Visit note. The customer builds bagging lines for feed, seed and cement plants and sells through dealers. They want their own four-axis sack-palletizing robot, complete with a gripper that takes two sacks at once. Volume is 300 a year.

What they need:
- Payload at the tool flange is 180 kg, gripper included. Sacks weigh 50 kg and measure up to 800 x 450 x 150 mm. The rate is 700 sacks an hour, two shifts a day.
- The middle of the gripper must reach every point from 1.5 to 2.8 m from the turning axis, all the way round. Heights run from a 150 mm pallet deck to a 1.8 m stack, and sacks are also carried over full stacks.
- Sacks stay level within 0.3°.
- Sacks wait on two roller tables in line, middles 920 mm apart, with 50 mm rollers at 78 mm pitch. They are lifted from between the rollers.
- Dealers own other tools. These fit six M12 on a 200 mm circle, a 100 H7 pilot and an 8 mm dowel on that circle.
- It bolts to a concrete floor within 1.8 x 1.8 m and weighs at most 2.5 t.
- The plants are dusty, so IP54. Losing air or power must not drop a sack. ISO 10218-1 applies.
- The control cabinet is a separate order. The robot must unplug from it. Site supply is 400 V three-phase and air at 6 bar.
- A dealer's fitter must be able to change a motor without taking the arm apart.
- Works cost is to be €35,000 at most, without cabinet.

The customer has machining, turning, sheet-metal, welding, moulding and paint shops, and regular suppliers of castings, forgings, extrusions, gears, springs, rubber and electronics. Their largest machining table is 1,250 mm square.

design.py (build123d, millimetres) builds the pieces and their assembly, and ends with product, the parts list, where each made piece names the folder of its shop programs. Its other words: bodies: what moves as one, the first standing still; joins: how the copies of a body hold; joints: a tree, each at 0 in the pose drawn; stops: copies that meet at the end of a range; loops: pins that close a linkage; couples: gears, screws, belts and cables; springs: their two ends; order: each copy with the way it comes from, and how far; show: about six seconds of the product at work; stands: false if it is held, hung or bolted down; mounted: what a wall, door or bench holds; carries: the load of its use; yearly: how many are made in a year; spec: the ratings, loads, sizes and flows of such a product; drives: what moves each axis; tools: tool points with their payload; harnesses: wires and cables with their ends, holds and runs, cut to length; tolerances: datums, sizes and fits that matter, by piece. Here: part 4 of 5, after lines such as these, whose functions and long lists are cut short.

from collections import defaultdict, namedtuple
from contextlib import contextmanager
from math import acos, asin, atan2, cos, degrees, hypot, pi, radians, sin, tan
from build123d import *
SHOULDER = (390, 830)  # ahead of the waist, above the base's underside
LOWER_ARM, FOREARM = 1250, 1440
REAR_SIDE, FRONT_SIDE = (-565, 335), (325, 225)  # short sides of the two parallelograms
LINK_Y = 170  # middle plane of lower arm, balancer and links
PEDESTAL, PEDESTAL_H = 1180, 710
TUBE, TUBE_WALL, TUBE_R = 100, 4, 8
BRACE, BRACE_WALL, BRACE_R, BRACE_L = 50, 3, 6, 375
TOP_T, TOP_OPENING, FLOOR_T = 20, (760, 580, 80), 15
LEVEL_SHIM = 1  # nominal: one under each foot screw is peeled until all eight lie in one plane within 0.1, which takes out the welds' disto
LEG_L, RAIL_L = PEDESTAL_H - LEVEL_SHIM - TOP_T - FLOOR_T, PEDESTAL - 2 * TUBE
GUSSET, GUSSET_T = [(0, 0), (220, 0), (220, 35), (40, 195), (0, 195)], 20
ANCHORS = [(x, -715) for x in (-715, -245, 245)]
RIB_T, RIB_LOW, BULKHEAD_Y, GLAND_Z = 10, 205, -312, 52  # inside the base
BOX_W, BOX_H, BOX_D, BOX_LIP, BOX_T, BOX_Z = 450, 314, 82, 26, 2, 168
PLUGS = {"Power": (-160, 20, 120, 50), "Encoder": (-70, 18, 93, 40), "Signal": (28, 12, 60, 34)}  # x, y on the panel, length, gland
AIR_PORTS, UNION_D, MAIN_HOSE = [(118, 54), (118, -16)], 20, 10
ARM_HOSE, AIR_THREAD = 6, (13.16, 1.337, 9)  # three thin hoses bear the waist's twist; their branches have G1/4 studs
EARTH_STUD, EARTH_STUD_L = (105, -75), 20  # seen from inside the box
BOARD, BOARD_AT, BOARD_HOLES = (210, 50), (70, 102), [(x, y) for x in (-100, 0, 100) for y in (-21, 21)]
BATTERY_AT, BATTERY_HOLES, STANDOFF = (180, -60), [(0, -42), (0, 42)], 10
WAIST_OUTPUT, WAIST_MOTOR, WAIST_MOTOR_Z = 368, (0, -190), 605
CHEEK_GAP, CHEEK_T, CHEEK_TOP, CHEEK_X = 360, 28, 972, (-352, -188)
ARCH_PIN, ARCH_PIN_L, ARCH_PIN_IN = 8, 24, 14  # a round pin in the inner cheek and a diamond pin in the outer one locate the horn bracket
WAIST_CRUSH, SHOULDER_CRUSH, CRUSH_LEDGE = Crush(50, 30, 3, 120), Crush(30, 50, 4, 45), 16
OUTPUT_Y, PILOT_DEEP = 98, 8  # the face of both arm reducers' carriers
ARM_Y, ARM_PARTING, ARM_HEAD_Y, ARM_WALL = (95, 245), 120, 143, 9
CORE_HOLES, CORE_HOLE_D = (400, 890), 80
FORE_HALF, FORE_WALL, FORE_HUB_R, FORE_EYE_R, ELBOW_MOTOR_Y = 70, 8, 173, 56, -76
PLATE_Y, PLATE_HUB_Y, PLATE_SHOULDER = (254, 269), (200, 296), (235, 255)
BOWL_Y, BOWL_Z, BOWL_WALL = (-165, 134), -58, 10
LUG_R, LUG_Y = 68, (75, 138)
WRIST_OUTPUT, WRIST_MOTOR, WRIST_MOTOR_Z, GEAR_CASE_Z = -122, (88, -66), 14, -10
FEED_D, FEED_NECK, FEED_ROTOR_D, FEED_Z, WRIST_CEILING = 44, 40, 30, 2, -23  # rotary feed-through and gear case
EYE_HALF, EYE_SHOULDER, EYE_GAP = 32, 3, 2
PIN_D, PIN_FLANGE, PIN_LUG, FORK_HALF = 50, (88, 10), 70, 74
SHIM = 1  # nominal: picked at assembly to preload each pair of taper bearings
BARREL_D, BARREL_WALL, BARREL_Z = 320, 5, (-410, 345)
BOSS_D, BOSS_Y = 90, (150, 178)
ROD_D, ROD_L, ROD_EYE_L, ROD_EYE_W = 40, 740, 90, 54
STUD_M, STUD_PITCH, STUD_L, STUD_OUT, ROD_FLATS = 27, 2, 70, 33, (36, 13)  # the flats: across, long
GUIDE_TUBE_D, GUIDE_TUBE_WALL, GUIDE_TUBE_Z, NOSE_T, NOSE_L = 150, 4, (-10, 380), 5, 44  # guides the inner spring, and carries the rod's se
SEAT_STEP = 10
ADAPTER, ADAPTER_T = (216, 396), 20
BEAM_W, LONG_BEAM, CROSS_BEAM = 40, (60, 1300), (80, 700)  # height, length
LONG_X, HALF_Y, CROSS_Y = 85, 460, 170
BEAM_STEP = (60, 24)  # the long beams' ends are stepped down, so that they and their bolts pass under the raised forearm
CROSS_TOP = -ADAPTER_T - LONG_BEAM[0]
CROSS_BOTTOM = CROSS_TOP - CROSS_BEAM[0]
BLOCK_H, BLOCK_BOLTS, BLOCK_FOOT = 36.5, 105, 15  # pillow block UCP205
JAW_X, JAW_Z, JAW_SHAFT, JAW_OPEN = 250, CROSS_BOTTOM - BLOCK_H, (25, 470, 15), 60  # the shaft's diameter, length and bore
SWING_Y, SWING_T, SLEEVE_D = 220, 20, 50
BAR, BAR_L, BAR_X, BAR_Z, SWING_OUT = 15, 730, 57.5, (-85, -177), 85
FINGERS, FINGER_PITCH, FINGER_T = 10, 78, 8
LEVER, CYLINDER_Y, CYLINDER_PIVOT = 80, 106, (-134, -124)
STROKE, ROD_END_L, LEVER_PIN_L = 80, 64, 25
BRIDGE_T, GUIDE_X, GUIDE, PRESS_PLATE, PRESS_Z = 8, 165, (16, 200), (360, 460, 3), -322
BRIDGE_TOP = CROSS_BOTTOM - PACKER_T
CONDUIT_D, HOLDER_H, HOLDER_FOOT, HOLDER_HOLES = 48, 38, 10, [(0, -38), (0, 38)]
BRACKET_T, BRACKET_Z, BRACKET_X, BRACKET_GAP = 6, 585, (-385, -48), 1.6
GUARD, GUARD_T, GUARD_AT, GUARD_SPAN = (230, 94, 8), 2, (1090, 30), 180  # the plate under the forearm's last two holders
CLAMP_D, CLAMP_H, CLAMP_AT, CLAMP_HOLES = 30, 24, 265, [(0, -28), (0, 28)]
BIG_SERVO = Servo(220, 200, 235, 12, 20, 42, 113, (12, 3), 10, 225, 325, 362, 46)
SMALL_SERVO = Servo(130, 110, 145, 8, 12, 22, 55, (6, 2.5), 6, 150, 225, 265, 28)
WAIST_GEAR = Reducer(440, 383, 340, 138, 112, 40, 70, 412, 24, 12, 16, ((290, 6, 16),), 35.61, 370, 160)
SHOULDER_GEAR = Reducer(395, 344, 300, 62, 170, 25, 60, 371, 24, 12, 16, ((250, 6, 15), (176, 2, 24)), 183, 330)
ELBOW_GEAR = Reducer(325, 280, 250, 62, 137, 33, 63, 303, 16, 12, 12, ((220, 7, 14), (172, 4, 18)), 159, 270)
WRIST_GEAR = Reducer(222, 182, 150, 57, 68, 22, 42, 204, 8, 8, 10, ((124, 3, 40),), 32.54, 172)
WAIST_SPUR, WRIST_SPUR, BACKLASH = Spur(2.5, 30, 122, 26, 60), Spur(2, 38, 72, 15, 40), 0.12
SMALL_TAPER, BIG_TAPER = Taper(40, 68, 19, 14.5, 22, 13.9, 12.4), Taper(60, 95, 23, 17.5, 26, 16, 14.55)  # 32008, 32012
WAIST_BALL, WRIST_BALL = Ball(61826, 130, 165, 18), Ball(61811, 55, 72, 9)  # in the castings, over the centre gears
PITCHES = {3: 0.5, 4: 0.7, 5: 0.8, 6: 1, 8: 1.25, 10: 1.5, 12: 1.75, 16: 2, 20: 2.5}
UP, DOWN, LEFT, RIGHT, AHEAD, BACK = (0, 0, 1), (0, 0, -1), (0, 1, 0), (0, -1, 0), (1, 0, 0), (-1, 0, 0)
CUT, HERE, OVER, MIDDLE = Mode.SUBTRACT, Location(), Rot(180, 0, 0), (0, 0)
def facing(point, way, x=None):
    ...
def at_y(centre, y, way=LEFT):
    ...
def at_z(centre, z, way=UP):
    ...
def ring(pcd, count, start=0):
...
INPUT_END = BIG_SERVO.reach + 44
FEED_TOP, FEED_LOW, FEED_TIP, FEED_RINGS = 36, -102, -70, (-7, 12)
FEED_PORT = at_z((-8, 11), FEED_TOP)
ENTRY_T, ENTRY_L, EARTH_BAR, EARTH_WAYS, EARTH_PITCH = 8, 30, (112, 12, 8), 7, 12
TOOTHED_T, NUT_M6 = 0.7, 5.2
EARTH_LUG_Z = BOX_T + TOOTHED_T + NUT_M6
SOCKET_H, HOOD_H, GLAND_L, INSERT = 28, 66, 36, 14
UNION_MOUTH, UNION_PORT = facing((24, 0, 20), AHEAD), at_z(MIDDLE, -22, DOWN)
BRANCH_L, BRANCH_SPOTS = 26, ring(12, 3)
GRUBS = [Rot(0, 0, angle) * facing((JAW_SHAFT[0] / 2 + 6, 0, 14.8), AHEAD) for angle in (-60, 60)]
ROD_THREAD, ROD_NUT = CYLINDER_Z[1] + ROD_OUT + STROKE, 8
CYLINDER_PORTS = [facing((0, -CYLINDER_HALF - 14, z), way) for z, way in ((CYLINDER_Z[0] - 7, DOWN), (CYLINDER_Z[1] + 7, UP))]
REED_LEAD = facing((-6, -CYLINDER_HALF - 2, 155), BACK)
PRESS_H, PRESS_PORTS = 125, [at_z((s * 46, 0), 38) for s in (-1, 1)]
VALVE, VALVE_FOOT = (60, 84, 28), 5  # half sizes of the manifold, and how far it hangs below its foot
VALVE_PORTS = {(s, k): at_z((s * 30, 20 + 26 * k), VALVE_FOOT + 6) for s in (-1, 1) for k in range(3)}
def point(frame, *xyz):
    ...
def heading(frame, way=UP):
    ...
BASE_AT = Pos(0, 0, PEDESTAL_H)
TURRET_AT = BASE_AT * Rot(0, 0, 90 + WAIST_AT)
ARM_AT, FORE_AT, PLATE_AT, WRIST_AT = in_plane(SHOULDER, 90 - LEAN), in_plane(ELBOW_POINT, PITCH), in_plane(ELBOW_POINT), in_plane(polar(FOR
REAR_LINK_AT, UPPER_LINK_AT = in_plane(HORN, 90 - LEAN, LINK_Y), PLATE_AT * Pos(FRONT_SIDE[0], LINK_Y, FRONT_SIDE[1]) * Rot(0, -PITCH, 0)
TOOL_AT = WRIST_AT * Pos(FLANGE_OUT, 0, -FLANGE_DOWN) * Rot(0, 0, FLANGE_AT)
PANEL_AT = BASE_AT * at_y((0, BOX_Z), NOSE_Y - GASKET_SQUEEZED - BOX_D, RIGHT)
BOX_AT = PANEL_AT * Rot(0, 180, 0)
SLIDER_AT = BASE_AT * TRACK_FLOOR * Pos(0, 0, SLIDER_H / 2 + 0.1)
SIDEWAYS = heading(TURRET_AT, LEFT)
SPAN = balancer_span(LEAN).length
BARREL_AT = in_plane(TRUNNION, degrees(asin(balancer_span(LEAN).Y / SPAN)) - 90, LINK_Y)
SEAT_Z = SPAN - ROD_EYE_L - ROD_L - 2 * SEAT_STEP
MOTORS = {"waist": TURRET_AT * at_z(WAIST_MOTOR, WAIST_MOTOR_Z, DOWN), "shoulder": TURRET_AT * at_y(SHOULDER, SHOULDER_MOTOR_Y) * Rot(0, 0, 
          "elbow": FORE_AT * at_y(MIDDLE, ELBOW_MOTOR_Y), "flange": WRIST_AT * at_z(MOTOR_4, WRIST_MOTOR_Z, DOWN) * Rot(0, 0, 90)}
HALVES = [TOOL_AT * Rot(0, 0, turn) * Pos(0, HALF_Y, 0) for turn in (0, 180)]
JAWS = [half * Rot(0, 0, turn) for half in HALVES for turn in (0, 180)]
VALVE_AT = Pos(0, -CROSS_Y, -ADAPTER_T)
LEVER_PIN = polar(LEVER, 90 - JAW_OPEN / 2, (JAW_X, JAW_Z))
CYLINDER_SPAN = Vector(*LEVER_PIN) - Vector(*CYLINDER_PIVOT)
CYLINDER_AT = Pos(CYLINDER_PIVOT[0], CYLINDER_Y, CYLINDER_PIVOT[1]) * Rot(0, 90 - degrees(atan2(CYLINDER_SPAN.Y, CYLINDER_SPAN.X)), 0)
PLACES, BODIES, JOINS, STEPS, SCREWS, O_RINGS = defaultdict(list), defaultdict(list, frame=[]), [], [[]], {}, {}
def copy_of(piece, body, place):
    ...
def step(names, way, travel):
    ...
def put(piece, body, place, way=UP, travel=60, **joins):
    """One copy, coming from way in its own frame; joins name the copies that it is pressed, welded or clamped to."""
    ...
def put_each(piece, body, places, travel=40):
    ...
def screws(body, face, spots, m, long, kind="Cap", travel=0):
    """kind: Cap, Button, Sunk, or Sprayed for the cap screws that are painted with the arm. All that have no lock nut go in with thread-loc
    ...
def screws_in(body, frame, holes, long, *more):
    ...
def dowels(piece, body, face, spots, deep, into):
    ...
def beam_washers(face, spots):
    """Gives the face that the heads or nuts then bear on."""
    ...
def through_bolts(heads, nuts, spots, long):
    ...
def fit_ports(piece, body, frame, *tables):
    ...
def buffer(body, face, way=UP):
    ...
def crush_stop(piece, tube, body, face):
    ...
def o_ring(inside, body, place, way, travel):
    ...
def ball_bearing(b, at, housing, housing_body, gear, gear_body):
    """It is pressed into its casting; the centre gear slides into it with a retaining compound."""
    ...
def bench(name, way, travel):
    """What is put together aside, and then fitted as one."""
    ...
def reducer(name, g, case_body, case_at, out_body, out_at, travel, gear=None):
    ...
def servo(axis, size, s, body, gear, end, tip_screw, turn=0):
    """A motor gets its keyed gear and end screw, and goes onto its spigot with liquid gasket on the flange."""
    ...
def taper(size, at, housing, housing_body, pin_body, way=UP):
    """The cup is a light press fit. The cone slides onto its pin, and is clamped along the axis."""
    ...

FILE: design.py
def fill_eye(link, body, centre, pin_body, sealed):
    """Two opposed taper roller bearings in a link's eye, and a lip seal on each side named in sealed."""
    for s, way in SIDES:
        taper(32008, centre * at_y(MIDDLE, s * EYE_SHOULDER, way), link, body, pin_body)
        if way in sealed:
            put("Seal 50x68", body, centre * at_y(MIDDLE, s * (EYE_HALF - 1), way) * OVER, DOWN, 30, press=[link])


def pin_fork(body, frame, centre):
    for piece, face in zip(("Fork pin", "Fork sleeve"), fork_faces(centre)):
        if piece == "Fork sleeve":
            put("Fork shim", body, frame * face * Pos(0, 0, -FORK_SHOULDER), UP, FORK_HALF)
        put(piece, body, frame * face, UP, 2 * FORK_HALF)
        screws_in(body, frame * face, PIN_HOLES, 20, "Sprayed", 600)


def pin_link(body, face, link_body, mouth):
    put("Link pin", body, face, UP, 140)
    screws_in(body, face, PIN_HOLES, 20, "Sprayed")
    tip = face * PIN_END_HOLE.at
    put("Pin shim", body, tip * Pos(0, 0, -SHIM), UP, 20)
    put("Large end washer", body, tip, UP, 20)
    screws(body, tip * Pos(0, 0, 6), [MIDDLE], 10, 25, "Sunk")
    put("Link cap", link_body, mouth, UP, 20)
    screws_in(link_body, mouth, LINK_CAP_HOLES, 16, "Sprayed")


def hub_cap(body, face):
    put("Hub cap", body, face, UP, 20)
    screws_in(body, face, HUB_CAP_HOLES, 16, "Sprayed")
    fit_ports("Grease nipple", body, face, HUB_CAP_NIPPLE)


def end_plate(piece, body, face):
    put(piece, body, face, UP, 30)
    screws_in(body, face, END_PLATE_HOLES, 20, "Sunk")


HOLDS = {}


def holder(name, body, face, long=20):
    HOLDS[name] = {"by": put("Conduit holder", body, face, UP, 30), "at": point(face, 0, 0, HOLDER_H), "along": heading(face, AHEAD)}
    screws(body, face * Pos(0, 0, HOLDER_FOOT), HOLDER_HOLES, 6, long)


def build_pedestal():
    """MIG welded, and painted as one."""
    quarters, middle = [Rot(0, 0, 90 * k) for k in range(4)], (PEDESTAL - TUBE) / 2
    floors, legs, rails = [], [], []
    for k, quarter in enumerate(quarters):
        floors.append(put("Floor plate", "frame", quarter, weld=floors[-1:] + floors[:k == 3]))
    for quarter, floor in zip(quarters, floors):
        legs.append(put("Pedestal leg", "frame", quarter * Pos(-middle, -middle, FLOOR_T + LEG_L / 2), weld=[floor]))
    for k, (quarter, floor) in enumerate(zip(quarters, floors)):
        pair, under = [legs[k], legs[(k + 1) % 4]], FLOOR_T + LEG_L - TUBE
        put("Pedestal rail", "frame", quarter * Pos(0, -middle, FLOOR_T + TUBE / 2) * Rot(0, 90, 0), RIGHT, 260, weld=[*pair, floor])
        rails.append(put("Pedestal rail", "frame", quarter * Pos(0, -middle, under + TUBE / 2) * Rot(0, 90, 0 if k else 180), RIGHT if k else LEFT, 120, weld=pair))  # one has its vent outside
        reach = BRACE_L / 2 * cos(pi / 4)
        for s, leg in zip((-1, 1), pair):
            put("Pedestal brace", "frame", quarter * Pos(s * (RAIL_L / 2 - reach), TUBE_R + (BRACE - PEDESTAL) / 2, under - reach) * Rot(0, -90 + s * 45, 0), RIGHT, 80, weld=[leg, rails[-1]])
        for place in (Pos(-PEDESTAL / 2, -middle, FLOOR_T) * Rot(0, 0, 180), Pos(-middle, -PEDESTAL / 2, FLOOR_T) * Rot(0, 0, -90)):
            put("Gusset", "frame", quarter * place * at_y(MIDDLE, GUSSET_T / 2, RIGHT), AHEAD, 240, weld=[legs[k], floor])
    top = put("Top plate", "frame", Pos(0, 0, FLOOR_T + LEG_L), weld=rails)
    for piece, (x, y), z in zip(("Dowel 16x40", "Diamond pin"), FOOT_DOWELS, (FLOOR_T + LEG_L, PEDESTAL_H - LEVEL_SHIM)):
        put(piece, "frame", Pos(x, y, z) * Rot(0, 0, degrees(atan2(y, x))), press=[top])
    anchors = [quarter * Pos(*spot, FLOOR_T) for quarter in quarters for spot in ANCHORS]
    put_each("Anchor stud", "frame", [at * Pos(0, 0, 70 - FLOOR_T) for at in anchors], 80)  # resin anchors, 170 deep in the floor; only what stands above it is drawn
    put_each("Washer M20", "frame", anchors, 70)
    put_each("Nut M20", "frame", [at * Pos(0, 0, 3) for at in anchors], 70)
    put_each("Levelling shim", "frame", [Pos(*spot, PEDESTAL_H - LEVEL_SHIM) for spot in FOOT_SPOTS])

def build_base():
    base = put("Base", "frame", BASE_AT)
    put("Cable tube", "frame", BASE_AT * Pos(0, 0, WAIST_OUTPUT), press=[base])
    fit_ports("Grease plug", "frame", BASE_AT, BASE_DRAIN)
    for face in TRACK_ENDS:
        crush_stop("Waist crush tube", WAIST_CRUSH, "frame", BASE_AT * face)
    put("Stop slider", "stop slider", SLIDER_AT)
    put("Stop cover", "frame", BASE_AT * TRACK_FACE)
    screws_in("frame", BASE_AT * TRACK_FACE, TRACK_COVER_HOLES, 25, "Sunk")
    put("Waist pointer", "frame", BASE_AT * POINTER_AT)
    screws_in("frame", BASE_AT * POINTER_AT, POINTER_HOLES, 10, "Button")
    gland_at, bar_at = BASE_AT * GLAND_AT, BASE_AT * EARTH_BAR_AT
    HOLDS["gland"] = {"by": put("Cable gland", "frame", gland_at, (0, 0.28, 0.96), 180), "at": point(gland_at, 0, 0, ENTRY_L / 2), "along": heading(gland_at, DOWN)}
    screws("frame", gland_at * Pos(0, 0, ENTRY_T), GLAND_SPOTS, 6, 16)
    put("Earth bar", "frame", bar_at, UP, 170)
    screws("frame", bar_at * Pos(0, 0, EARTH_BAR[2]), EARTH_BAR_SPOTS, 6, 16)
    screws("frame", BASE_AT * BULKHEAD * Pos(0, 0, 1), [EARTH_SPOT], 6, 10)  # the earth lug lies under its head


def build_waist():
    output, dog_at = at_z(MIDDLE, WAIST_OUTPUT, DOWN), TURRET_AT * DOG_SEAT
    with bench("waist", UP, 100):
        turret = put("Turret", "turret", TURRET_AT)
        put("Seal 100x120", "turret", TURRET_AT * at_z(MIDDLE, WAIST_SEAL, DOWN), UP, 170, press=[turret])
        ball_bearing(WAIST_BALL, TURRET_AT * at_z(MIDDLE, WAIST_CEILING), turret, "turret", "Waist centre gear-1", "waist gear")
        reducer("Waist", WAIST_GEAR, "turret", TURRET_AT * output, "frame", BASE_AT * output, 180, ("waist gear", TURRET_AT * output * Rot(0, 0, 90)))
        screws("turret", TURRET_AT * output * Pos(0, 0, -WAIST_GEAR.front), case_spots(WAIST_GEAR), 12, 50)
        dowels("Dowel 20x55", "turret", dog_at, DOG_DOWELS, 30, turret)
        put("Stop dog", "turret", dog_at)  # the one that was reamed with this turret, and bears its number
        screws_in("turret", dog_at, DOG_HOLES[0], 35)
        with bench("base", DOWN, 220):
            build_base()
        screws_in("frame", BASE_AT, BASE_GEAR_HOLES, 55)
    screws_in("frame", BASE_AT, FOOT_HOLES, 50)


def build_shoulder():
    buffer("turret", TURRET_AT * FRONT_STOP)
    crush_stop("Shoulder crush tube", SHOULDER_CRUSH, "turret", TURRET_AT * REAR_STOP)
    put("Seal 60x80", "turret", MOTORS["shoulder"] * Pos(0, 0, 12), DOWN, 40, press=["Turret-1"])
    case_at = TURRET_AT * at_y(SHOULDER, OUTPUT_Y)
    reducer("Shoulder", SHOULDER_GEAR, "turret", case_at, "lower arm", ARM_AT * at_y(MIDDLE, OUTPUT_Y), 200)
    screws("turret", case_at * Pos(0, 0, -SHOULDER_GEAR.front), case_spots(SHOULDER_GEAR), 12, 55)
    put("Lower arm", "lower arm", ARM_AT, LEFT, 120)
    screws_in("lower arm", ARM_AT, HUB_HOLES, 55, "Sprayed")
    for face in (ELBOW_STOP, OPEN_STOP):
        buffer("lower arm", ARM_AT * face)
    for x in CORE_HOLES:
        put("Core plug", "lower arm", ARM_AT * at_y((x, 5), ARM_Y[0], RIGHT), UP, 20, snap=["Lower arm-1"])
    fit_ports("Grease plug", "turret", TURRET_AT, *TURRET_PORTS)


def build_balancer():
    at, eye_at = BARREL_AT, BARREL_AT * Pos(0, 0, SPAN)
    with bench("balancer", heading(at, DOWN), 700):
        head = put("Barrel head", "barrel", at)  # MIG welded
        tube = put("Guide tube", "barrel", at, DOWN, 80, weld=[head])
        nose = put("Guide nose", "barrel", at * Pos(0, 0, GUIDE_TUBE_Z[0]), DOWN, weld=[tube])
        barrel = put("Barrel", "barrel", at, DOWN, 400, weld=[head])
        bosses = [put("Trunnion boss", "barrel", at * at_y(MIDDLE, 0, way), weld=[barrel]) for _, way in SIDES]
        put("Barrel rim", "barrel", at * at_z(MIDDLE, BARREL_Z[0] + RIM_T, DOWN), weld=[barrel])
        put("Lifting lug", "barrel", at * facing((-BARREL_D / 2, LUG_T / 2, -100), RIGHT, UP), LEFT, weld=[barrel])
        for (s, way), seat in zip(SIDES, bosses):
            put("Trunnion bush", "barrel", at * at_y(MIDDLE, s * (BOSS_Y[1] - 26), way), press=[seat])
        put("Rod bush", "barrel", at * Pos(0, 0, HEAD_HUB + 2), UP, 100, press=[head])
        put("Rod bush", "barrel", at * Pos(0, 0, GUIDE_TUBE_Z[0] - NOSE_T + 2), DOWN, 450, press=[nose])
        put("Rod wiper", "barrel", at * at_z(MIDDLE, HEAD_RECESS, DOWN), DOWN, press=[head])
        put("Outer spring", "barrel", at * Pos(0, 0, SEAT_Z), DOWN, 830)
        put("Inner spring", "barrel", at * Pos(0, 0, SEAT_Z + SEAT_STEP), DOWN, 830)
        with bench("spring rod", heading(at, DOWN), 880):  # closed in a press, whose ram pushes the rod's tip out of the head, and holds the seat's screw while the eye is tightened
            put("Balancer rod", "rod", at * Pos(0, 0, SEAT_Z + 2 * SEAT_STEP))
            put("Rod stud", "rod", eye_at * Pos(0, 0, STUD_OUT - ROD_EYE_L))  # with high-strength thread-locker
            put("Spring seat", "rod", at * Pos(0, 0, SEAT_Z), DOWN)
            screws("rod", at * at_z(MIDDLE, SEAT_Z - 16, DOWN), [MIDDLE], 20, 75)  # class 12.9, to 450 N m
        with bench("rod eye", heading(at), 60):  # to 450 N m, which preloads the thread to twice the springs' pull
            fill_eye(put("Rod eye", "rod", eye_at), "rod", eye_at, "lower arm", (LEFT, RIGHT))
            fit_ports("Grease nipple", "rod", eye_at, ROD_EYE_HOLES[2])
        put("Set screw", "rod", eye_at * ROD_EYE_HOLES[1].at * Pos(0, 0, 6 - (ROD_EYE_W - STUD_M) / 2), UP, 30)
    for face in TRUNNION_FACES:
        put("Trunnion", "turret", TURRET_AT * face, UP, 70)
        screws_in("turret", TURRET_AT * face, TRUNNION_HOLES, 20, "Sprayed")
    pin_fork("lower arm", ARM_AT, CRANK_PIN)  # a jack on the lid's screw holes holds the rod out meanwhile
    lid_at = at * at_z(MIDDLE, BARREL_Z[0], DOWN)
    put("Barrel lid", "barrel", lid_at)
    screws_in("barrel", lid_at, LID_HOLES, 20, "Sunk")
    for piece, spot in zip(("Dowel 8x24", "Diamond dowel 8x24"), ARCH_DOWELS):  # the diamond's lands face fore and aft, the way that the rear link pulls
        dowels(piece, "turret", TURRET_AT * at_z((0, LINK_Y), CHEEK_TOP), [spot], ARCH_PIN_IN, "Turret-1")
    put("Horn bracket", "turret", TURRET_AT)
    screws_in("turret", TURRET_AT, ARCH_FOOT_HOLES, 60, "Sprayed")


def build_turret_motors():
    servo("waist", "Large", BIG_SERVO, "turret", "Waist pinion", BIG_SERVO.reach + 8, 25, -90 + 180 / WAIST_SPUR.pinion)
    servo("shoulder", "Large", BIG_SERVO, "turret", "Shoulder input gear", INPUT_END, 65)


def build_elbow():
    case_at = FORE_AT * at_y(MIDDLE, OUTPUT_Y)
    with bench("forearm", heading(FORE_AT, RIGHT), 60):
        forearm = put("Forearm", "forearm", FORE_AT)
        put("Seal 60x80", "forearm", MOTORS["elbow"] * Pos(0, 0, 12), DOWN, 40, press=[forearm])
        reducer("Elbow", ELBOW_GEAR, "forearm", case_at, "lower arm", ARM_AT * at_y(ELBOW, OUTPUT_Y), 160)
        screws("forearm", case_at * Pos(0, 0, -ELBOW_GEAR.front), case_spots(ELBOW_GEAR), 12, 50)
        put("Forearm cover", "forearm", FORE_AT * HATCH_FACE)
        screws_in("forearm", FORE_AT * HATCH_FACE, HATCH_HOLES, 10, "Button")
        fit_ports("Grease plug", "forearm", FORE_AT, FORE_PORTS)
        dowels("Hardened dowel 16x40", "forearm", FORE_AT * TOE_SEAT, TOE_DOWELS, 23, forearm)
        put("Pitch toe", "forearm", FORE_AT * TOE_SEAT)
        screws_in("forearm", FORE_AT * TOE_SEAT, TOE_HOLES[0], 35)
    screws_in("lower arm", ARM_AT, HEAD_HOLES, 65, "Sprayed")
    servo("elbow", "Large", BIG_SERVO, "forearm", "Elbow input gear", INPUT_END, 65)


def build_wrist():
    case_at, toward = WRIST_AT * at_z(FLANGE, WRIST_OUTPUT, DOWN), degrees(atan2(-WRIST_MOTOR[1], WRIST_MOTOR[0]))
    with bench("wrist", heading(WRIST_AT, AHEAD), 160):
        housing = put("Wrist housing", "wrist", WRIST_AT)
        buffer("wrist", WRIST_AT * ANVIL_HOLES.at, RIGHT)
        ball_bearing(WRIST_BALL, WRIST_AT * at_z(FLANGE, WRIST_CEILING), housing, "wrist", "Wrist centre gear-1", "flange gear")
        reducer("Wrist", WRIST_GEAR, "wrist", case_at, "gripper", TOOL_AT * at_z(MIDDLE, TOOL_T, DOWN), 100, ("flange gear", case_at * Rot(0, 0, toward)))
        screws("wrist", case_at * Pos(0, 0, -WRIST_GEAR.front), case_spots(WRIST_GEAR), 8, 35)
        put("Tool flange", "gripper", TOOL_AT, DOWN)
        screws_in("gripper", TOOL_AT, TOOL_HOLES[0], 25)
        feed_at = WRIST_AT * at_z(FLANGE, FEED_Z)
        with bench("feed-through", UP, 230):
            step([copy_of("Feed-through stator", "wrist", feed_at), copy_of("Feed-through rotor", "gripper", TOOL_AT)], UP, 60)
            o_ring(FEED_D - 5, "wrist", feed_at * Pos(0, 0, FEED_RINGS[0]), DOWN, 200)
            o_ring(FEED_ROTOR_D - 5, "gripper", TOOL_AT * Pos(0, 0, FEED_RINGS[1]), DOWN, 90)
        screws("wrist", feed_at * Pos(0, 0, 6), FEED_SPOTS, 5, 12)
        put("Air branch", "wrist", feed_at * FEED_PORT, UP, 20)
        fit_ports("Grease plug", "wrist", WRIST_AT, WRIST_PORTS)
        fit_ports("Grease plug", "gripper", TOOL_AT, TOOL_HOLES[3])
        put("Limit sensor", "wrist", WRIST_AT * SENSOR_AT, UP, SENSOR_IN + 2)  # its gap is set with a feeler gauge once the forearm is in
        for s, way in SIDES:
            put("Seal 75x95", "wrist", WRIST_AT * at_y(MIDDLE, s * (LUG_Y[0] + 4), way), UP, 80, press=[housing])
            put("Wrist spacer", "forearm", FORE_AT * at_y(WRIST, s * FORE_EYE_Y, way), UP, 80)
            taper(32012, WRIST_AT * at_y(MIDDLE, s * WRIST_BEARING_Y, way) * OVER, housing, "wrist", "forearm", DOWN)
    put("Wrist shaft", "forearm", FORE_AT * at_y(WRIST, WRIST_BEARING_Y), UP, 280)
    end_plate("Wrist end plate", "forearm", FORE_AT * at_y(WRIST, -WRIST_BEARING_Y, RIGHT))
    for s, way in SIDES:
        put("Wrist shim", "wrist", WRIST_AT * at_y(MIDDLE, s * WRIST_BEARING_Y, way), UP, 20)
        hub_cap("wrist", WRIST_AT * at_y(MIDDLE, s * LUG_Y[1], way))


def build_links():
    stub_at = ARM_AT * at_y(ELBOW, ARM_HEAD_Y)
    put("Elbow stub", "lower arm", stub_at, UP, 120)
    screws_in("lower arm", stub_at, STUB_HOLES, 35, "Sprayed")
    with bench("rear link", heading(REAR_LINK_AT, AHEAD), 130):
        link = put("Rear link", "rear link", REAR_LINK_AT)
        fill_eye(link, "rear link", REAR_LINK_AT, "turret", (LEFT, RIGHT))
        fill_eye(link, "rear link", REAR_LINK_AT * Pos(REAR_LINK, 0, 0), "elbow plate", (LEFT,))
        fit_ports("Grease nipple", "rear link", REAR_LINK_AT, *REAR_LINK_HOLES[1:])
    pin_fork("turret", TURRET_AT, HORN)
    with bench("upper link", UP, 130):
        link = put("Upper link", "upper link", UPPER_LINK_AT)
        fill_eye(link, "upper link", UPPER_LINK_AT, "elbow plate", (LEFT,))
        fill_eye(link, "upper link", UPPER_LINK_AT * Pos(FOREARM, 0, 0), "wrist", (RIGHT,))
        fit_ports("Grease nipple", "upper link", UPPER_LINK_AT, *UPPER_LINK_HOLES[2:])
    pin_link("wrist", WRIST_AT * lug_face(FRONT_SIDE, -1), "upper link", UPPER_LINK_AT * UPPER_LINK_HOLES[1].at)
    with bench("elbow plate", SIDEWAYS, 120):
        hub = put("Elbow plate", "elbow plate", PLATE_AT)
        for y, way in zip(PLATE_SHOULDER, (RIGHT, LEFT)):
            taper(32012, PLATE_AT * at_y(MIDDLE, y, way), hub, "elbow plate", "lower arm")
        put("Seal 75x95", "elbow plate", PLATE_AT * at_y(MIDDLE, PLATE_HUB_Y[0] + 1), DOWN, 30, press=[hub])
    put("Stub shim", "lower arm", stub_at * Pos(0, 0, STUB_END - SHIM), UP, 30)
    end_plate("End plate", "lower arm", stub_at * STUB_END_HOLES.at)
    hub_cap("elbow plate", PLATE_AT * at_y(MIDDLE, PLATE_HUB_Y[1]))
    pin_link("elbow plate", PLATE_AT * lug_face(FRONT_SIDE, 1), "upper link", UPPER_LINK_AT * UPPER_LINK_HOLES[0].at)
    pin_link("elbow plate", PLATE_AT * lug_face(REAR_SIDE, 1), "rear link", REAR_LINK_AT * REAR_LINK_HOLES[0].at)
    toward = degrees(atan2(-WRIST_MOTOR[1], WRIST_MOTOR[0]))
    servo("flange", "Small", SMALL_SERVO, "wrist", "Wrist pinion", SMALL_SERVO.reach + 4, 16, toward + 90 + 180 / WRIST_SPUR.pinion)


def build_cable_way():
    foot = TURRET_AT * TURRET_TONGUE
    with bench("cable tongue", heading(TURRET_AT, (-0.1, 0, 1)), 500):
        put("Cable tongue", "turret", foot)
        HOLDS["turret clamp"] = {"by": put("Cable clamp", "turret", foot * TONGUE_FACE, UP, 30), "at": point(foot * TONGUE_FACE, 0, 0, CLAMP_H), "along": list(UP)}
        screws("turret", foot * TONGUE_FACE * Pos(0, 0, HOLDER_FOOT), CLAMP_HOLES, 6, 16)
    screws_in("turret", foot, TONGUE_FIXING, 16)
    holder("cheek", "turret", TURRET_AT * TURRET_HOLDER)
    put_each("Washer M6", "turret", [TURRET_AT * BRACKET_FACE * Pos(*spot) for spot in BRACKET_SPOTS])  # they keep the clamp's screws off the cheek
    bracket_at = TURRET_AT * BRACKET_FACE * Pos(0, 0, BRACKET_GAP)
    put("Conduit bracket", "turret", bracket_at, UP, 130)
    screws_in("turret", bracket_at, BRACKET_HOLES, 16)
    for name, face in zip(("tail", "bracket"), BRACKET_HOLDERS):
        holder(name, "turret", bracket_at * face, 16)
    for name, face in zip(("arm1", "arm2"), ARM_HOLDERS):
        holder(name, "lower arm", ARM_AT * face)
    for name, face in zip(("fore1", "fore2"), FORE_HOLDERS):
        holder(name, "forearm", FORE_AT * face)
    put("Conduit plate", "forearm", FORE_AT * GUARD_FACE)
    for name, s in (("fore3", -1), ("fore4", 1)):
        holder(name, "forearm", FORE_AT * GUARD_FACE * Pos(s * GUARD_SPAN / 2, 0, GUARD_T))
    holder("bowl", "wrist", WRIST_AT * WRIST_HOLDER)
    put("Box gasket", "frame", BASE_AT * NOSE_FACE)
    with bench("connector box", RIGHT, 100):
        box = put("Connector box", "frame", BOX_AT)
        for s in (-1, 1):  # TIG welded and dressed
            put("Box end", "frame", BOX_AT * facing((0, s * BOX_H / 2, BOX_T), (0, -s, 0), UP), DOWN, weld=[box])
        JOINS.extend([name, box, "press"] for name in put_each("Standoff", "frame", [BOX_AT * Pos(*spot) for spot in STANDOFF_SPOTS], 100))  # self-clinching
        for piece, (x, y), spots in (("Encoder board", BOARD_AT, BOARD_HOLES), ("Battery pack", BATTERY_AT, BATTERY_HOLES)):
            put(piece, "frame", BOX_AT * Pos(-x, y, STANDOFF), UP, 100)
            screws("frame", BOX_AT * Pos(-x, y, STANDOFF + BOARD_T), spots, 3, 8)
        for name, (x, y, long, _) in PLUGS.items():
            put(f"{name} socket", "frame", PANEL_AT * Pos(x, y), UP, 40)
            screws("frame", PANEL_AT * Pos(x, y, 4), grid(32, long + 10), 4, 12)
            put_each("Lock nut M4", "frame", [PANEL_AT * Pos(x, y) * at_z(spot, -BOX_T, DOWN) for spot in grid(32, long + 10)], 10)
        stud_at = BOX_AT * Pos(*EARTH_STUD)  # on a spot that is masked from the powder; the lug lies between the two nuts
        put("Earth stud", "frame", stud_at, DOWN, 30, press=[box])
        for piece, z in (("Toothed washer M6", BOX_T), ("Nut M6", EARTH_LUG_Z - NUT_M6), ("Nut M6", EARTH_LUG_Z + 1)):
            put(piece, "frame", stud_at * Pos(0, 0, z), UP, 30)
        put_each("Air union", "frame", [PANEL_AT * Pos(*spot) for spot in AIR_PORTS])
        put_each("Union nut", "frame", [PANEL_AT * at_z(spot, -BOX_T, DOWN) for spot in AIR_PORTS])
        put("Air branch", "frame", PANEL_AT * Pos(*AIR_PORTS[0]) * UNION_PORT, UP, 20)
    screws_in("frame", BOX_AT, BOX_LIP_HOLES, 16, "Button")
    for name, (x, y, _, _) in PLUGS.items():
        put(f"{name} plug", "frame", PANEL_AT * Pos(x, y), UP, 40)


def clamp_on_shaft(piece, body, place, shaft, way, travel):
    """A hub and the expanding sleeve that locks it, from the shaft's end. The swing arms' sleeves get 70% of the screw torque, which their thinner hubs bear."""
    hub = put(piece, body, place, way, travel)
    put("Expanding sleeve", body, place if way == UP else place * at_z(MIDDLE, SWING_T, DOWN), UP, travel, clamp=[hub, shaft])

def build_jaw(n, at):
    body, axis = f"jaw {n}", at * Pos(JAW_X, 0, JAW_Z)
    feet = [at * at_z((JAW_X, s * CROSS_Y), CROSS_BOTTOM, DOWN) for s, _ in SIDES]
    with bench(body, heading(at, DOWN), 160):
        shaft = put("Jaw shaft", body, axis * at_y(MIDDLE, 0))
        clamp_on_shaft("Jaw lever", body, axis * at_y(MIDDLE, CYLINDER_Y + LEVER_PIN_L / 2) * Rot(0, 0, JAW_OPEN / 2 - 90), shaft, DOWN, 390)
        for (s, way), foot in zip(SIDES, feet):
            inner = axis * at_y(MIDDLE, s * CROSS_Y, way) * Rot(0, 0, s * 90)
            step([copy_of("Pillow block", "gripper", foot), copy_of("Pillow block ring", body, inner)], heading(at, way), 100)
            for grub in GRUBS:
                put("Set screw", body, inner * grub, UP, 30)
        for s, way in ((1, DOWN), (-1, UP)):
            clamp_on_shaft("Swing arm", body, axis * at_y(MIDDLE, s * SWING_Y + SWING_T / 2, RIGHT), shaft, way, 40)
    spots = grid(BLOCK_BOLTS, 2 * CROSS_Y)
    through_bolts(beam_washers(at * at_z((JAW_X, 0), CROSS_TOP), spots), at * at_z((JAW_X, 0), CROSS_BOTTOM - BLOCK_FOOT, DOWN), spots, 110)
    cylinder, pivot = at * CYLINDER_AT, at * at_y(CYLINDER_PIVOT, CROSS_Y - BEAM_W / 2, RIGHT)
    put("Cylinder pivot", "gripper", pivot)
    with bench(f"jaw cylinder {n}", heading(pivot), 40):
        step([copy_of("Jaw cylinder", f"cylinder {n}", cylinder), copy_of("Jaw piston", f"piston {n}", cylinder)], heading(cylinder), 60)
        put("Rod nut", f"piston {n}", cylinder * Pos(0, 0, CYLINDER_SPAN.length - ROD_END_L - ROD_NUT))
        put("Rod end", f"piston {n}", cylinder * Pos(0, 0, CYLINDER_SPAN.length))
    put("Shoulder screw", body, at * at_y(LEVER_PIN, CYLINDER_Y + LEVER_PIN_L / 2, RIGHT), UP, 45)
    through_bolts(*[beam_washers(pivot * face, [MIDDLE]) for face in (at_z(MIDDLE, PIVOT_END), at_z(MIDDLE, -BEAM_W, DOWN))], [MIDDLE], 130)


def build_comb(n, at):
    body, axis = f"jaw {n}", at * Pos(JAW_X, 0, JAW_Z)
    with bench(f"comb {n}", heading(at, DOWN), 140):  # MIG welded in a jig
        bars = put_each("Finger bar", body, [axis * Pos(BAR_X, 0, z) * Rot(0, 90, 0) for z in BAR_Z])
        fingers = [copy_of("Finger", body, axis * at_y(MIDDLE, FINGER_PITCH * (k - (FINGERS - 1) / 2) + FINGER_T / 2, RIGHT)) for k in range(FINGERS)]
        JOINS.extend([finger, bar, "weld"] for finger in step(fingers, heading(at, BACK), 40) for bar in bars)
    screws(body, axis * facing((SWING_OUT, 0, 0), AHEAD), [(s * SWING_Y, z) for s in (-1, 1) for z in BAR_Z], 8, 35)


def build_gripper():
    adapter_at = TOOL_AT * OVER
    dowels("Dowel 8x24", "gripper", adapter_at, TOOL_DOWEL, 12, "Tool flange-1")
    put("Adapter plate", "gripper", adapter_at, UP, 90)
    screws_in("gripper", adapter_at, ADAPTER_HOLES[0], 30)
    with bench("gripper", DOWN, 120):
        put_each("Cross beam", "gripper", [at * Pos(0, CROSS_Y, CROSS_TOP) * Rot(0, 0, -90) for at in JAWS])
        for n, at in enumerate(JAWS, 1):
            build_jaw(n, at)
        put_each("Long beam", "gripper", [TOOL_AT * Pos(s * LONG_X, 0, -ADAPTER_T) for s in (-1, 1)], 80)
        for n, at in enumerate(HALVES, 1):
            bridge_at, plate_at, body = at * at_z(MIDDLE, BRIDGE_TOP, DOWN), at * at_z(MIDDLE, PRESS_Z, DOWN), f"press {n}"
            with bench(f"press unit {n}", DOWN, 140):
                bridge = put("Bridge plate", "gripper", bridge_at)
                JOINS.extend([bush, bridge, "press"] for bush in put_each("Guide bush", "gripper", [at * at_z(spot, BRIDGE_TOP) for spot in GUIDE_SPOTS]))
                step([copy_of(f"Press {part}", owner, at * Pos(0, 0, BRIDGE_TOP)) for part, owner in (("cylinder", "gripper"), ("piston", body))], UP, 180)
                screws_in("gripper", bridge_at, BRIDGE_HOLES[1], 25)
                put_each("Bridge packer", "gripper", [at * Pos(0, s * CROSS_Y, BRIDGE_TOP) for s in (-1, 1)])
            through_bolts(bridge_at * Pos(0, 0, BRIDGE_T), beam_washers(at * Pos(0, 0, CROSS_TOP), BRIDGE_SPOTS), BRIDGE_SPOTS, 110)
            put("Valve block", "gripper", at * VALVE_AT, UP, 80)
            spots = ring(2 * LONG_X, 2)
            for y, heads, long in ((CROSS_Y, beam_washers(at * Pos(0, CROSS_Y, -ADAPTER_T - BEAM_STEP[1]), spots), 140), (-CROSS_Y, at * VALVE_AT * Pos(0, 0, VALVE_FOOT), 160)):
                through_bolts(heads, beam_washers(at * at_z((0, y), CROSS_BOTTOM, DOWN), spots), spots, long)
            put_each("Guide rod", body, [at * at_z(spot, PRESS_Z) for spot in GUIDE_SPOTS], 320)
            put("Press plate", body, plate_at, UP, 40)
            for holes in PRESS_HOLES:
                screws_in(body, plate_at, holes, 16, "Button")
        for n, at in enumerate(JAWS, 1):
            build_comb(n, at)
    screws("gripper", beam_washers(TOOL_AT * at_z(MIDDLE, CROSS_TOP, DOWN), ADAPTER_SPOTS), ADAPTER_SPOTS, 10, 80)


def retain_cones():
    """Each pin goes into its cones with a medium-strength retaining compound, so that they can't creep and fret."""
    named = lambda *pieces: [(f"{piece}-{n}", at) for piece in pieces for n, at in enumerate(PLACES[piece], 1)]
    JOINS.extend([cone, pin, "glue"] for pin, axis in named("Fork pin", "Link pin", "Elbow stub", "Wrist shaft")
                 for cone, at in named("Bearing 32008 cone", "Bearing 32012 cone") if hypot(*point(axis.inverse() * at)[:2]) < 1)


for stage in (build_pedestal, build_waist, build_shoulder, build_balancer, build_turret_motors, build_elbow, build_wrist, build_links, retain_cones, build_cable_way, build_gripper):
    stage()


# ======================================================================== Wiring
# The cabinet (left out) holds the main switch and fuses, the four servo drives, the 24 V supply and the two-channel stop circuit;
# the stop buttons and the gate of the cell's fence open that circuit, which cuts the drives and drops the brakes.
#   400 V from the drives, on loose PTFE cores, which bear the waist's twist. The large motors give 1.85 N m/A, and each drive is limited to what its reducer bears:
#     waist 15 A (37 A peak) on 4 mm2 and 40 A contacts; shoulder 26 A (59 A) on 10 mm2 and elbow 21 A (52 A) on 6 mm2, both on 70 A contacts; flange 4 A (12 A) on 0.75 mm2
#   earth: through the power plug's leading contact to the earth bar; from there one core to each motor, one to a screw of its own in the base, and one to the box's stud
#   24 V from the drives' brake outputs: 1.2 A and 0.6 A, on two cores a motor
#   5 V from the drives, 0.6 A in all and held at the encoder board by a sense pair, and one twisted RS-485 pair an encoder; the screens run on through board and plug to the cabinet's earth
#   3.6 V from the battery pack, through the board's resistor and diode, keeps the encoders' turn counts; nothing else feeds that pin, so they see a flat pack and warn of it
#   24 V 1 A, fused at 2 A, and a CAN pair: through the signal plug and the slip ring to the two valve terminals, which also read the jaws' reed switches;
#     the screen runs through to both, and the pair ends in 120 ohm in the cabinet and in the second terminal
#   the same plug feeds the limit sensor at the wrist, whose two outputs lie in the stop circuit, by a screened cable of its own with an M12 plug
#   air at 6 bar: through the upper union, three 6 x 4 hoses side by side and the rotary feed-through to the valve terminals, which keep the jaws shut if air or power fails; the lower union is spare
def end(on, by, at, **more):
    return {"on": on, "by": by, "at": point(at), "out": heading(at), "row": heading(at, LEFT), **more}


def along(frame, xyz, way, **more):
    return {"at": point(frame, *xyz), "along": heading(frame, way), **more}


def led(frame, *points):
    return [point(frame, *xyz) for xyz in points]


def cable(kind, d, start, finish, cores=None):
    return {"kind": kind, "d": d, "from": start, "to": finish, **({"cores": cores} if cores else {})}


def single(name, start, way, finish, kind, d, cores=None, **more):
    return {"name": name, "ends": {"a": start, "b": finish}, "runs": [["a", *way, "b"]], "cables": [cable(kind, d, "a", "b", cores)], **more}


def power_cores(n):
    """For each core of a motor: its net, its pins in the power socket and at the motor, its size, colour and current."""
    size, amps, brake = ((4, 15, 1.2), (10, 26, 1.2), (6, 21, 1.2), (0.75, 4, 0.6))[n - 1]
    return [*[(f"{phase}{n}", 3 * n + k - 2, pin, size, colour, amps) for k, (phase, pin, colour) in enumerate((("U", 1, "brown"), ("V", 2, "black"), ("W", 6, "grey")))],
            (f"BRAKE{n}+", 2 * n + 11, 4, 0.5, "white", brake), (f"BRAKE{n}-", 2 * n + 12, 5, 0.5, "blue", brake)]


def pin_to_pin(*cores):
    return [[net, str(pin), str(pin), colour, amps] for pin, (net, colour, amps) in enumerate(cores, 1)]


DRAIN = ("SCREEN", "grey", 0)


def encoder_cores(n):
    return pin_to_pin(("+5V", "red", 0.15), ("GND", "black", 0.15), (f"A{n}", "green", 0.02), (f"B{n}", "yellow", 0.02), ("VBACK", "orange", 0.001), ("GND", "brown", 0.001), DRAIN)


ENCODER_BUS = pin_to_pin(("+5V", "red", 0.6), ("GND", "black", 0.6), *[(f"{line}{n}", colour, 0.02) for n in (1, 2, 3, 4) for line, colour in (("A", "green"), ("B", "yellow"))],
                         ("+5V", "pink", 0.001), ("GND", "violet", 0.001), DRAIN)
GRIPPER_BUS = pin_to_pin(DRAIN, ("+24V", "red", 1), ("0V", "black", 1), ("CAN_H", "white", 0.05), ("CAN_L", "blue", 0.05))  # five-pin M12 to CiA 303-1
BUS_CABLE = ("4x0.34 screened twisted-pair robot cable", 5.8)
LIMIT_CORES = [[net, str(int(pin) + len(GRIPPER_BUS)), *rest] for net, pin, *rest in
               pin_to_pin(("STOP24V", "brown", 0.05), ("STOP_A", "white", 0.05), ("STOP0V", "blue", 0.05), ("STOP_B", "black", 0.05), DRAIN)]
LAST_CLAMP = f"Cap screw M6x20-{len(PLACES['Cap screw M6x20'])}"


def inside_socket(name):
    x, y, long, _ = PLUGS[name]
    count = {"Power": 20, "Encoder": 14, "Signal": 10}[name]
    at = PANEL_AT * at_z((x, y), -INSERT, DOWN)
    return end(f"{name} socket-1", "ferrule", at, pins={str(k + 1): point(at, 14 * (k % 2) - 7, (10 if name == "Power" else 6.7) * (k // 2 - (count - 2) / 4), 0) for k in range(count)})


def earth_terminals(first, count):
    at = BASE_AT * EARTH_BAR_AT * at_y((EARTH_PITCH * (first - 1 + (count - EARTH_WAYS) / 2), EARTH_BAR[2] / 2), -EARTH_BAR[1] / 2, RIGHT)
    return end("Earth bar-1", "ferrule", at, row=list(AHEAD), pitch=EARTH_PITCH)


def branch_ports(n):
    at = PLACES["Air branch"][n - 1] * Pos(0, 0, BRANCH_L)
    return end(f"Air branch-{n}", "fitting", at, pins={str(k): point(at, *spot, 0) for k, spot in enumerate(BRANCH_SPOTS, 1)})


def arm_harness():
    feed, sensor = WRIST_AT * at_z(FLANGE, FEED_Z + FEED_TOP), WRIST_AT * SENSOR_AT * Pos(0, 0, SENSOR_L - SENSOR_IN)
    ends = {"power": inside_socket("Power"), "earth": earth_terminals(4, 4), "signal": inside_socket("Signal"), "air": branch_ports(2), "union": branch_ports(1),
            "slip ring": end("Feed-through stator-1", "M12 5", feed * Pos(-4, -10), keyed="numbered sleeves"),
            "sensor": end("Limit sensor-1", "M12 5", sensor, exit=list(UP), row=SIDEWAYS, keyed="numbered sleeves")}
    cables = [cable(*BUS_CABLE, "signal", "slip ring", GRIPPER_BUS), cable("5x0.25 screened robot cable", 5.4, "signal", "sensor", LIMIT_CORES),
              *[cable("black PU hose 6x4", ARM_HOSE, "air", "union") for _ in BRANCH_SPOTS]]
    wires = []
    exits = ([heading(TURRET_AT, way) for way in (DOWN, LEFT)], [heading(TURRET_AT, (0, 0.8, s * 0.6)) for s in (-1, 1)], [heading(FORE_AT, (0, 0.6, -0.8))] * 2, [heading(WRIST_AT, AHEAD)] * 2)
    for n, (at, ways) in enumerate(zip(MOTORS.values(), exits), 1):
        motor, s, plug = (f"Large servo brake-{n}", BIG_SERVO, "M40 6") if n < 4 else ("Small servo brake-1", SMALL_SERVO, "M23 6")
        for name, by, socket, leaves in zip(("motor", "encoder"), (plug, "M17 8"), servo_sockets(s), ways):
            ends[f"{name} {n}"] = end(motor, by, at * socket, exit=leaves, keyed="numbered sleeves", row=list(Vector(leaves).cross(Vector(heading(at * socket)))))
        ends[f"board {n}"] = {"board": "Encoder board-1", "ref": f"J{n}", "keyed": "numbered sleeves and stepped lengths"}
        cables.append(cable("7x0.25 screened twisted-pair robot cable", 6.4, f"board {n}", f"encoder {n}", encoder_cores(n)))
        wires += [[net, f"power.{a}", f"motor {n}.{b}", f"{size} mm2 PTFE flex 600 V {colour}", amps] for net, a, b, size, colour, amps in power_cores(n)]
        wires.append(["PE", f"earth.{n}", f"motor {n}.3", f"{power_cores(n)[0][3]} mm2 PTFE flex 600 V green-yellow"])
    holds = {**HOLDS, "gather": along(BASE_AT * GLAND_AT, (0, 0, ENTRY_L + 25), DOWN), "turret fork": along(TURRET_AT * TURRET_TONGUE * TONGUE_FACE, (40, 0, CLAMP_H), AHEAD),
             "elbow fork": along(FORE_AT, (228, -FORE_HALF - HOLDER_H, 70), DOWN), "forearm mouth": along(FORE_AT, (325, -FORE_HALF - HOLDER_H, 0), (0.98, 0, 0.2)),
             "conduit mouth": along(TURRET_AT, (-85, -46, 928), (-0.9, -0.35, -0.25)), "wrist fork": along(WRIST_AT, (275, BOWL_Y[0] - HOLDER_H, 2), AHEAD)}
    conduit = lambda *via: {"via": list(via), "cover": "conduit 36"}
    braid = lambda *via: {"via": list(via), "cover": "braid"}
    runs = [
        {"via": ["power", 360, *led(BASE_AT, (-165, -450, 150), (-70, -460, 70)), "gather"], "cover": "ties"},  # these hang slack, so that the box can be drawn off and opened
        *[[name, long, "gather"] for name, long in (("signal", 290), ("air", 330), ("board 1", 400), ("board 2", 390), ("board 3", 380), ("board 4", 370))],
        {"via": ["earth", 290, "gather"], "cover": "ties"},
        # 690 mm lie on the waist's axis, and the clamp is shut with the waist at its gauge pin: 260 degrees a metre each way, where the thickest cable, of 6.4 mm, bears 280
        braid("gather", 40, "gland", 1075, *led(BASE_AT, (0, -110, GLAND_Z - 20), (0, 0, 135), (0, 0, 520)), "turret clamp", 40, "turret fork"),
        braid("turret fork", 525, *led(TURRET_AT, (70, -55, 915), (150, -100, 830), (180, -150, 750)), "motor 1"), ["turret fork", 255, *led(TURRET_AT, (65, -45, 935), (150, -105, 925)), "encoder 1"],
        braid("turret fork", 660, *led(TURRET_AT, (60, -65, 910), (135, -110, 810), (150, -200, 715), (190, -280, 760)), "motor 2"),
        ["turret fork", 560, *led(TURRET_AT, (110, -55, 950), (225, -170, 945), (232, -310, 905)), "encoder 2"],
        braid("turret fork", 125, *led(TURRET_AT, (-8, -28, 898), (-42, -35, 927)), "conduit mouth"),
        conduit("conduit mouth", 265, *led(TURRET_AT, (-195, -72, 848)), "cheek", 540, *led(TURRET_AT, (-310, -70, 630), (-400, 50, 565)), "tail",
                505, *led(TURRET_AT, (-345, 445, 585)), "bracket", 960, *led(TURRET_AT, (190, 400, 560), (365, 340, 690), (385, 300, 880)), "arm1", 608, "arm2",
                1600, *led(PLATE_AT, (45, 315, -170), (165, 330, 60), (205, 315, 340), (250, 130, 490), (295, -80, 330)), "fore1"),
        braid("fore1", 48, "elbow fork", 138, *led(FORE_AT, (252, -108, 8)), "forearm mouth"),
        braid("elbow fork", 320, *led(FORE_AT, (220, -150, -50), (200, -240, -70)), "motor 3"), ["elbow fork", 470, *led(FORE_AT, (225, -160, -90), (180, -290, -105)), "encoder 3"],
        conduit("forearm mouth", 188, "fore2", 503, "fore3", 181, "fore4", 600, *led(WRIST_AT, (-100, -195, 10), (50, -255, -25)), "bowl"),
        braid("bowl", 50, "wrist fork", 315, *led(WRIST_AT, (400, -200, 90)), "motor 4"), ["wrist fork", 375, *led(WRIST_AT, (420, -195, 110)), "encoder 4"],
        ["wrist fork", 510, *led(WRIST_AT, (345, -215, 60), (250, -185, 145), (215, -70, 175)), "slip ring"],
        braid("wrist fork", 545, *led(WRIST_AT, (335, -225, 55), (225, -190, 125), (195, -50, 160)), "union"),
        ["wrist fork", 570, *led(WRIST_AT, (315, -205, 45), (215, -160, 90), (150, -40, 105), (142, 35, 90)), "sensor"],
    ]
    return {"name": "Arm", "after": LAST_CLAMP, "ends": ends, "holds": holds, "runs": runs, "wires": wires, "cables": cables}


def box_harnesses():
    battery = BOX_AT * at_y((-BATTERY_AT[0], STANDOFF + 12), BATTERY_AT[1] + 34)
    terminal, lug = PANEL_AT * Pos(0, 51) * at_z(PLUGS["Power"], -INSERT, DOWN), facing(point(BASE_AT * BULKHEAD, *EARTH_SPOT, 0), UP)
    stud = facing(point(BOX_AT, *EARTH_STUD, EARTH_LUG_Z), AHEAD)
    return [{"name": "Encoder link", "after": "Union nut-2", "ends": {"board": {"board": "Encoder board-1", "ref": "J5"}, "socket": inside_socket("Encoder")},
             "runs": [{"via": ["board", 165, "socket"], "cover": "twisted"}], "wires": [[net, f"board.{a}", f"socket.{b}", f"AWG24 {colour}", amps] for net, a, b, colour, amps in ENCODER_BUS]},
            {"name": "Battery lead", "after": "Union nut-2", "ends": {"board": {"board": "Encoder board-1", "ref": "BT1"}, "pack": end("Battery pack-1", "lead", battery, pitch=3)},
             "runs": [["board", 230, "pack"]], "wires": [["VBAT", "board.1", "pack.1", "AWG24 red", 0.001], ["GND", "board.2", "pack.2", "AWG24 black", 0.001]]},
            {"name": "Earth", "after": LAST_CLAMP, "ends": {"socket": end("Power socket-1", "ferrule", terminal), "bar": earth_terminals(2, 1)},
             "runs": [["socket", 380, "bar"]], "wires": [["PE", "socket.1", "bar.1", "10 mm2 flex green-yellow"]]},
            {"name": "Box earth", "after": LAST_CLAMP, "ends": {"box": end("Earth stud-1", "ring M6", stud, row=list(LEFT)), "bar": earth_terminals(3, 1)},
             "runs": [["box", 420, "bar"]], "wires": [["PE", "box.1", "bar.1", "10 mm2 flex green-yellow"]]},
            {"name": "Base earth", "after": "Cap screw M6x10-1", "ends": {"bar": earth_terminals(1, 1), "base": end("Cap screw M6x10-1", "ring M6", lug, row=list(RIGHT))},
             "runs": [["bar", 80, "base"]], "wires": [["PE", "bar.1", "base.1", "10 mm2 flex green-yellow"]]}]


def cabinet_cables():
    # They hang down and pass under the pedestal; their run along the floor to the cabinet is left off
    cores = {"Power": [["PE", "PE", "PE", "green-yellow 10 mm2", 0], *[[net, str(pin), str(pin), colour + f" {size} mm2" * (amps > 10), amps] for n in (1, 2, 3, 4) for net, pin, _, size, colour, amps in power_cores(n)]],
             "Encoder": ENCODER_BUS, "Signal": GRIPPER_BUS + [[net, pin, pin, colour, amps] for net, pin, _, colour, amps in LIMIT_CORES]}
    sizes = {"Power": ("21x1.5 screened hybrid cable", 27), "Encoder": ("14x0.75 screened twisted-pair cable", 15), "Signal": ("8x0.75 screened twisted-pair cable", 10)}
    floor = lambda x: {"by": "open", "at": [x, -400, 20], "out": list(UP)}
    for k, (name, (x, y, long, _)) in enumerate(PLUGS.items()):
        gland = PANEL_AT * at_y((x, SOCKET_H + 34), y - long / 2 - GLAND_L, RIGHT)
        yield single(f"{name} cable", end(f"{name} socket-1", "heavy-duty", gland, drawn=f"{name} plug-1", amps=16 if k else 40, keyed="three sizes of housing"), [855 + 20 * k, [x - 10, -615, 600], [-175 + 50 * k, -500, 290]], floor(-215 + 40 * k), *sizes[name], cores[name])
    yield single("Air supply", end("Air union-1", "fitting", PANEL_AT * Pos(*AIR_PORTS[0]) * UNION_MOUTH), [1065, [200, -590, 850], [110, -615, 640], [-40, -490, 300]], floor(-100), "black PU hose", MAIN_HOSE)


def gripper_harnesses():
    for n, half in enumerate(HALVES, 1):
        block, at, rotor = f"Valve block-{n}", half * VALVE_AT, half * Pos(0, -HALF_Y)
        inlet = lambda x: at * at_y((x, -16), -VALVE[1], RIGHT)
        yield single(f"Gripper air {n}", end("Feed-through rotor-1", "fitting", rotor * at_y((0, FEED_TIP + 10), FEED_ROTOR_D / 2)), [200], end(block, "fitting", inlet(-20)), "black PU hose", 8)
        yield single(f"Gripper bus {n}", end("Feed-through rotor-1", "lead", rotor * at_z((0, 7), FEED_TIP, DOWN), pitch=1.5), [225], end(block, "M12 5", inlet(12)), *BUS_CABLE, GRIPPER_BUS)
        for k, jaw in enumerate((2 * n, 2 * n - 1)):
            cylinder, y = JAWS[jaw - 1] * CYLINDER_AT, (-90, 10)[k]
            for name, port, s in zip(("close", "open"), CYLINDER_PORTS, (-1, 1) if k else (1, -1)):
                yield single(f"Jaw {jaw} {name}", end(block, "fitting", at * VALVE_PORTS[s, k]), [365 + 45 * k, *led(half, (s * 90, y / 2 - 85, 42), (s * 178, y, -40))], end(f"Jaw cylinder-{jaw}", "fitting", cylinder * port), "black PU hose", 8)
            yield single(f"Jaw {jaw} switch", end(f"Jaw cylinder-{jaw}", "lead", cylinder * REED_LEAD, pitch=1.5), [(215, 290)[k], *led(half, ((-35, -70, 70), (25, 10, 70))[k])],
                         end(block, "M8 3", at * at_z((18 * k - 9, 74), VALVE_FOOT), keyed="numbered sleeves"), "2x0.14 flex cable", 3.5, [["+24V", "1", "1", "brown", 0.02], [f"SHUT{jaw}", "2", "4", "blue", 0.02]])  # M8 to IEC 61076-2-104: pin 4 is the input
        for name, port, s in zip(("down", "up"), PRESS_PORTS, (-1, 1)):
            yield single(f"Press {n} {name}", end(block, "fitting", at * VALVE_PORTS[s, 2]), [265, *led(half, (s * 40, -50, 40))], end(f"Press cylinder-{n}", "fitting", half * Pos(0, 0, BRIDGE_TOP) * port), "black PU hose", 8)


HARNESSES = [arm_harness(), *box_harnesses(), *cabinet_cables(), *gripper_harnesses()]


# ======================================================================== Pieces
ORANGE, WHITE, BLACK = "#e8961e paint", "#dcdee2 paint", "#1c1d20 paint"
IRON, MILD, ALLOY, SHAFTING, ALUMINIUM = "ductile iron", "mild steel S235", "alloy steel 42CrMo4", "hardened shaft steel", "aluminium 6061-T6"


def thread(d, pitch, z0, z1, male=True):
    return {"male": male, "d": d, "pitch": pitch, "from": [0, 0, z0], "to": [0, 0, z1]}


def tappings(at, spots, m, deep):
    return [{"male": False, "d": m, "pitch": PITCHES[m], "from": point(at, *spot, 0), "to": point(at, *spot, -deep)} for spot in spots]


def air_port(at):
    return {"male": False, "d": AIR_THREAD[0], "pitch": AIR_THREAD[1], "from": point(at), "to": point(at, 0, 0, -AIR_THREAD[2] - 3)}


def made(material, finish, *names, **more):
    return {name: {"folder": name.lower().replace(" ", "_"), "material": material, "finish": finish, **more} for name in names}


def bought(name, material, finish, grams, *threads):
    return {"bought": name, "material": material, "finish": finish, "grams": grams, **({"threads": list(threads)} if threads else {})}


def servo_pieces(size, s, name, grams):
    parts = (("case", "aluminium", BLACK), ("stator", "electrical steel", "copper"), ("rotor", "steel", "bright steel"), ("brake", "steel", BLACK), ("encoder", "aluminium", BLACK), ("bearing", "steel", "ground steel"))
    return {f"{size} servo {part}": bought(name, material, finish, mass, *tappings(Pos(0, 0, s.reach), [MIDDLE] * (part == "rotor"), s.tip, 3 * s.tip)) for (part, material, finish), mass in zip(parts, grams)}


def reducer_pieces(axis, g, size, gear, grams):
    name = f"cycloidal reducer size {size}, ratio {g.ratio}, with main bearings, output seal and {gear}"
    return {f"{axis} reducer case": bought(name, "steel", "blackened steel", grams[0]),
            f"{axis} reducer carrier": bought(name, "steel", "ground steel", grams[1], *tappings(HERE, output_spots(g), g.out_screw, 2 * g.out_screw)),
            f"{axis} main bearing": bought(name, "steel", "ground steel", grams[2]), f"{axis} {gear}": bought(name, "steel", "ground steel", grams[3]),
            **{f"{axis} gear bearing": bought(name, "steel", "ground steel", mass) for mass in grams[4:]}}


def seal_piece(size, grams):
    return bought(f"rotary shaft seal {size}, type A, nbr", "rubber", "black rubber", grams)


JAW_CYLINDER, PRESS_CYLINDER = "ISO air cylinder 63 x 80 with rear eye, flow controls and reed switch, 1870 N at 6 bar", "compact air cylinder 50 x 80 with long rod, 1178 N at 6 bar"
FEED_THROUGH, PILLOW_BLOCK = "rotary union and slip ring, one air passage and five circuits, 24 V 2 A", "cast pillow block with sealed insert ball bearing, bore 25"
SCREW_KINDS = {"Cap": ("ISO4762", make_cap_screw), "Sprayed": ("ISO4762", make_cap_screw), "Button": ("ISO7380", make_button_screw), "Sunk": ("ISO10642", make_sunk_screw)}
PIECES = {
    **made(MILD, WHITE, "Floor plate", "Pedestal leg", "Pedestal rail", "Pedestal brace", "Gusset", "Top plate"),
    **made(IRON, BLACK, "Base"),
    **made(IRON, ORANGE, "Turret", "Horn bracket", "Lower arm", "Forearm", "Rear link", "Upper link", "Elbow plate", "Wrist housing", "Rod eye"),
    **made(MILD, BLACK, "Connector box", "Box end", "Conduit bracket", "Conduit plate", "Cable tongue", "Waist crush tube", "Shoulder crush tube"),
    **made("structural steel S355", BLACK, "Stop cover"),
    **made("foam", "black foam", "Box gasket"),
    **made(MILD, ORANGE, "Forearm cover", "Barrel", "Barrel rim", "Barrel lid", "Lifting lug", "Trunnion boss"),
    **made(MILD, "bright steel", "Guide tube", "Guide nose"),
    **made("cast steel", ORANGE, "Barrel head"),
    **made(ALLOY, ORANGE, "Fork pin", "Fork sleeve", "Trunnion", "Link pin", "Elbow stub"),
    **made("steel C45", ORANGE, "Link cap", "Hub cap", "Tool flange"),
    **made("steel C45", "blackened steel", "Cable tube", "Wrist spacer", "Spring seat", "Cylinder pivot", "End plate", "Wrist end plate"),
    **made(ALLOY, "blackened steel", "Stop dog", "Stop slider", "Pitch toe"),
    **made(ALLOY, "ground steel", "Wrist shaft"),
    **made(SHAFTING, "chrome", "Balancer rod"),
    **made(SHAFTING, "ground steel", "Jaw shaft", "Guide rod"),
    **made("case-hardening steel 16MnCr5", "ground steel", "Waist pinion", "Wrist pinion"),
    **made("spring steel", "blackened steel", "Outer spring", "Inner spring"),
    **made("FR4", "green", "Encoder board"),
    **made("aluminium 6063-T6", "anodised aluminium", "Long beam", "Cross beam"),
    **made(ALUMINIUM, "anodised aluminium", "Adapter plate", "Bridge plate", "Bridge packer", "Press plate"),
    **made(ALUMINIUM, "#e2486e paint", "Swing arm", "Jaw lever"),
    **made(ALUMINIUM, BLACK, "Finger"),
    **made(ALUMINIUM, "light grey paint", "Finger bar"),
    **made("phosphor bronze", "bronze", "Guide bush"),
    **made(MILD, BLACK, "Waist pointer"),
    **servo_pieces("Large", BIG_SERVO, "AC servo motor 400 V 7.5 kW, 26 A, 48 N m to 1500 rpm, 119 N m peak, 3000 rpm at most, with 24 V brake and absolute encoder", (7500, 14000, 8500, 6000, 900, 550)),
    **servo_pieces("Small", SMALL_SERVO, "AC servo motor 400 V 1.5 kW, 4 A, 7.2 N m to 2000 rpm, 21.5 N m peak, 3000 rpm at most, with 24 V brake and absolute encoder", (1800, 3400, 1900, 1500, 300, 120)),
    **reducer_pieces("Waist", WAIST_GEAR, "320C", "centre gear", (24000, 53000, 800, 11000, 600)),
    **reducer_pieces("Shoulder", SHOULDER_GEAR, "700N", "input gear", (31000, 66000, 1700, 1600)),
    **reducer_pieces("Elbow", ELBOW_GEAR, "500N", "input gear", (15000, 38800, 900, 1600)),
    **reducer_pieces("Wrist", WRIST_GEAR, "50C", "centre gear", (5300, 7500, 150, 1500, 150)),
    **{f"Bearing {size} {part}": bought(f"taper roller bearing {size}, {b.bore} x {b.outside} x {b.wide}", "bearing steel 100Cr6", "ground steel", grams)
       for size, b, masses in ((32008, SMALL_TAPER, (89, 181)), (32012, BIG_TAPER, (200, 390))) for part, grams in zip(("cup", "cone"), masses)},
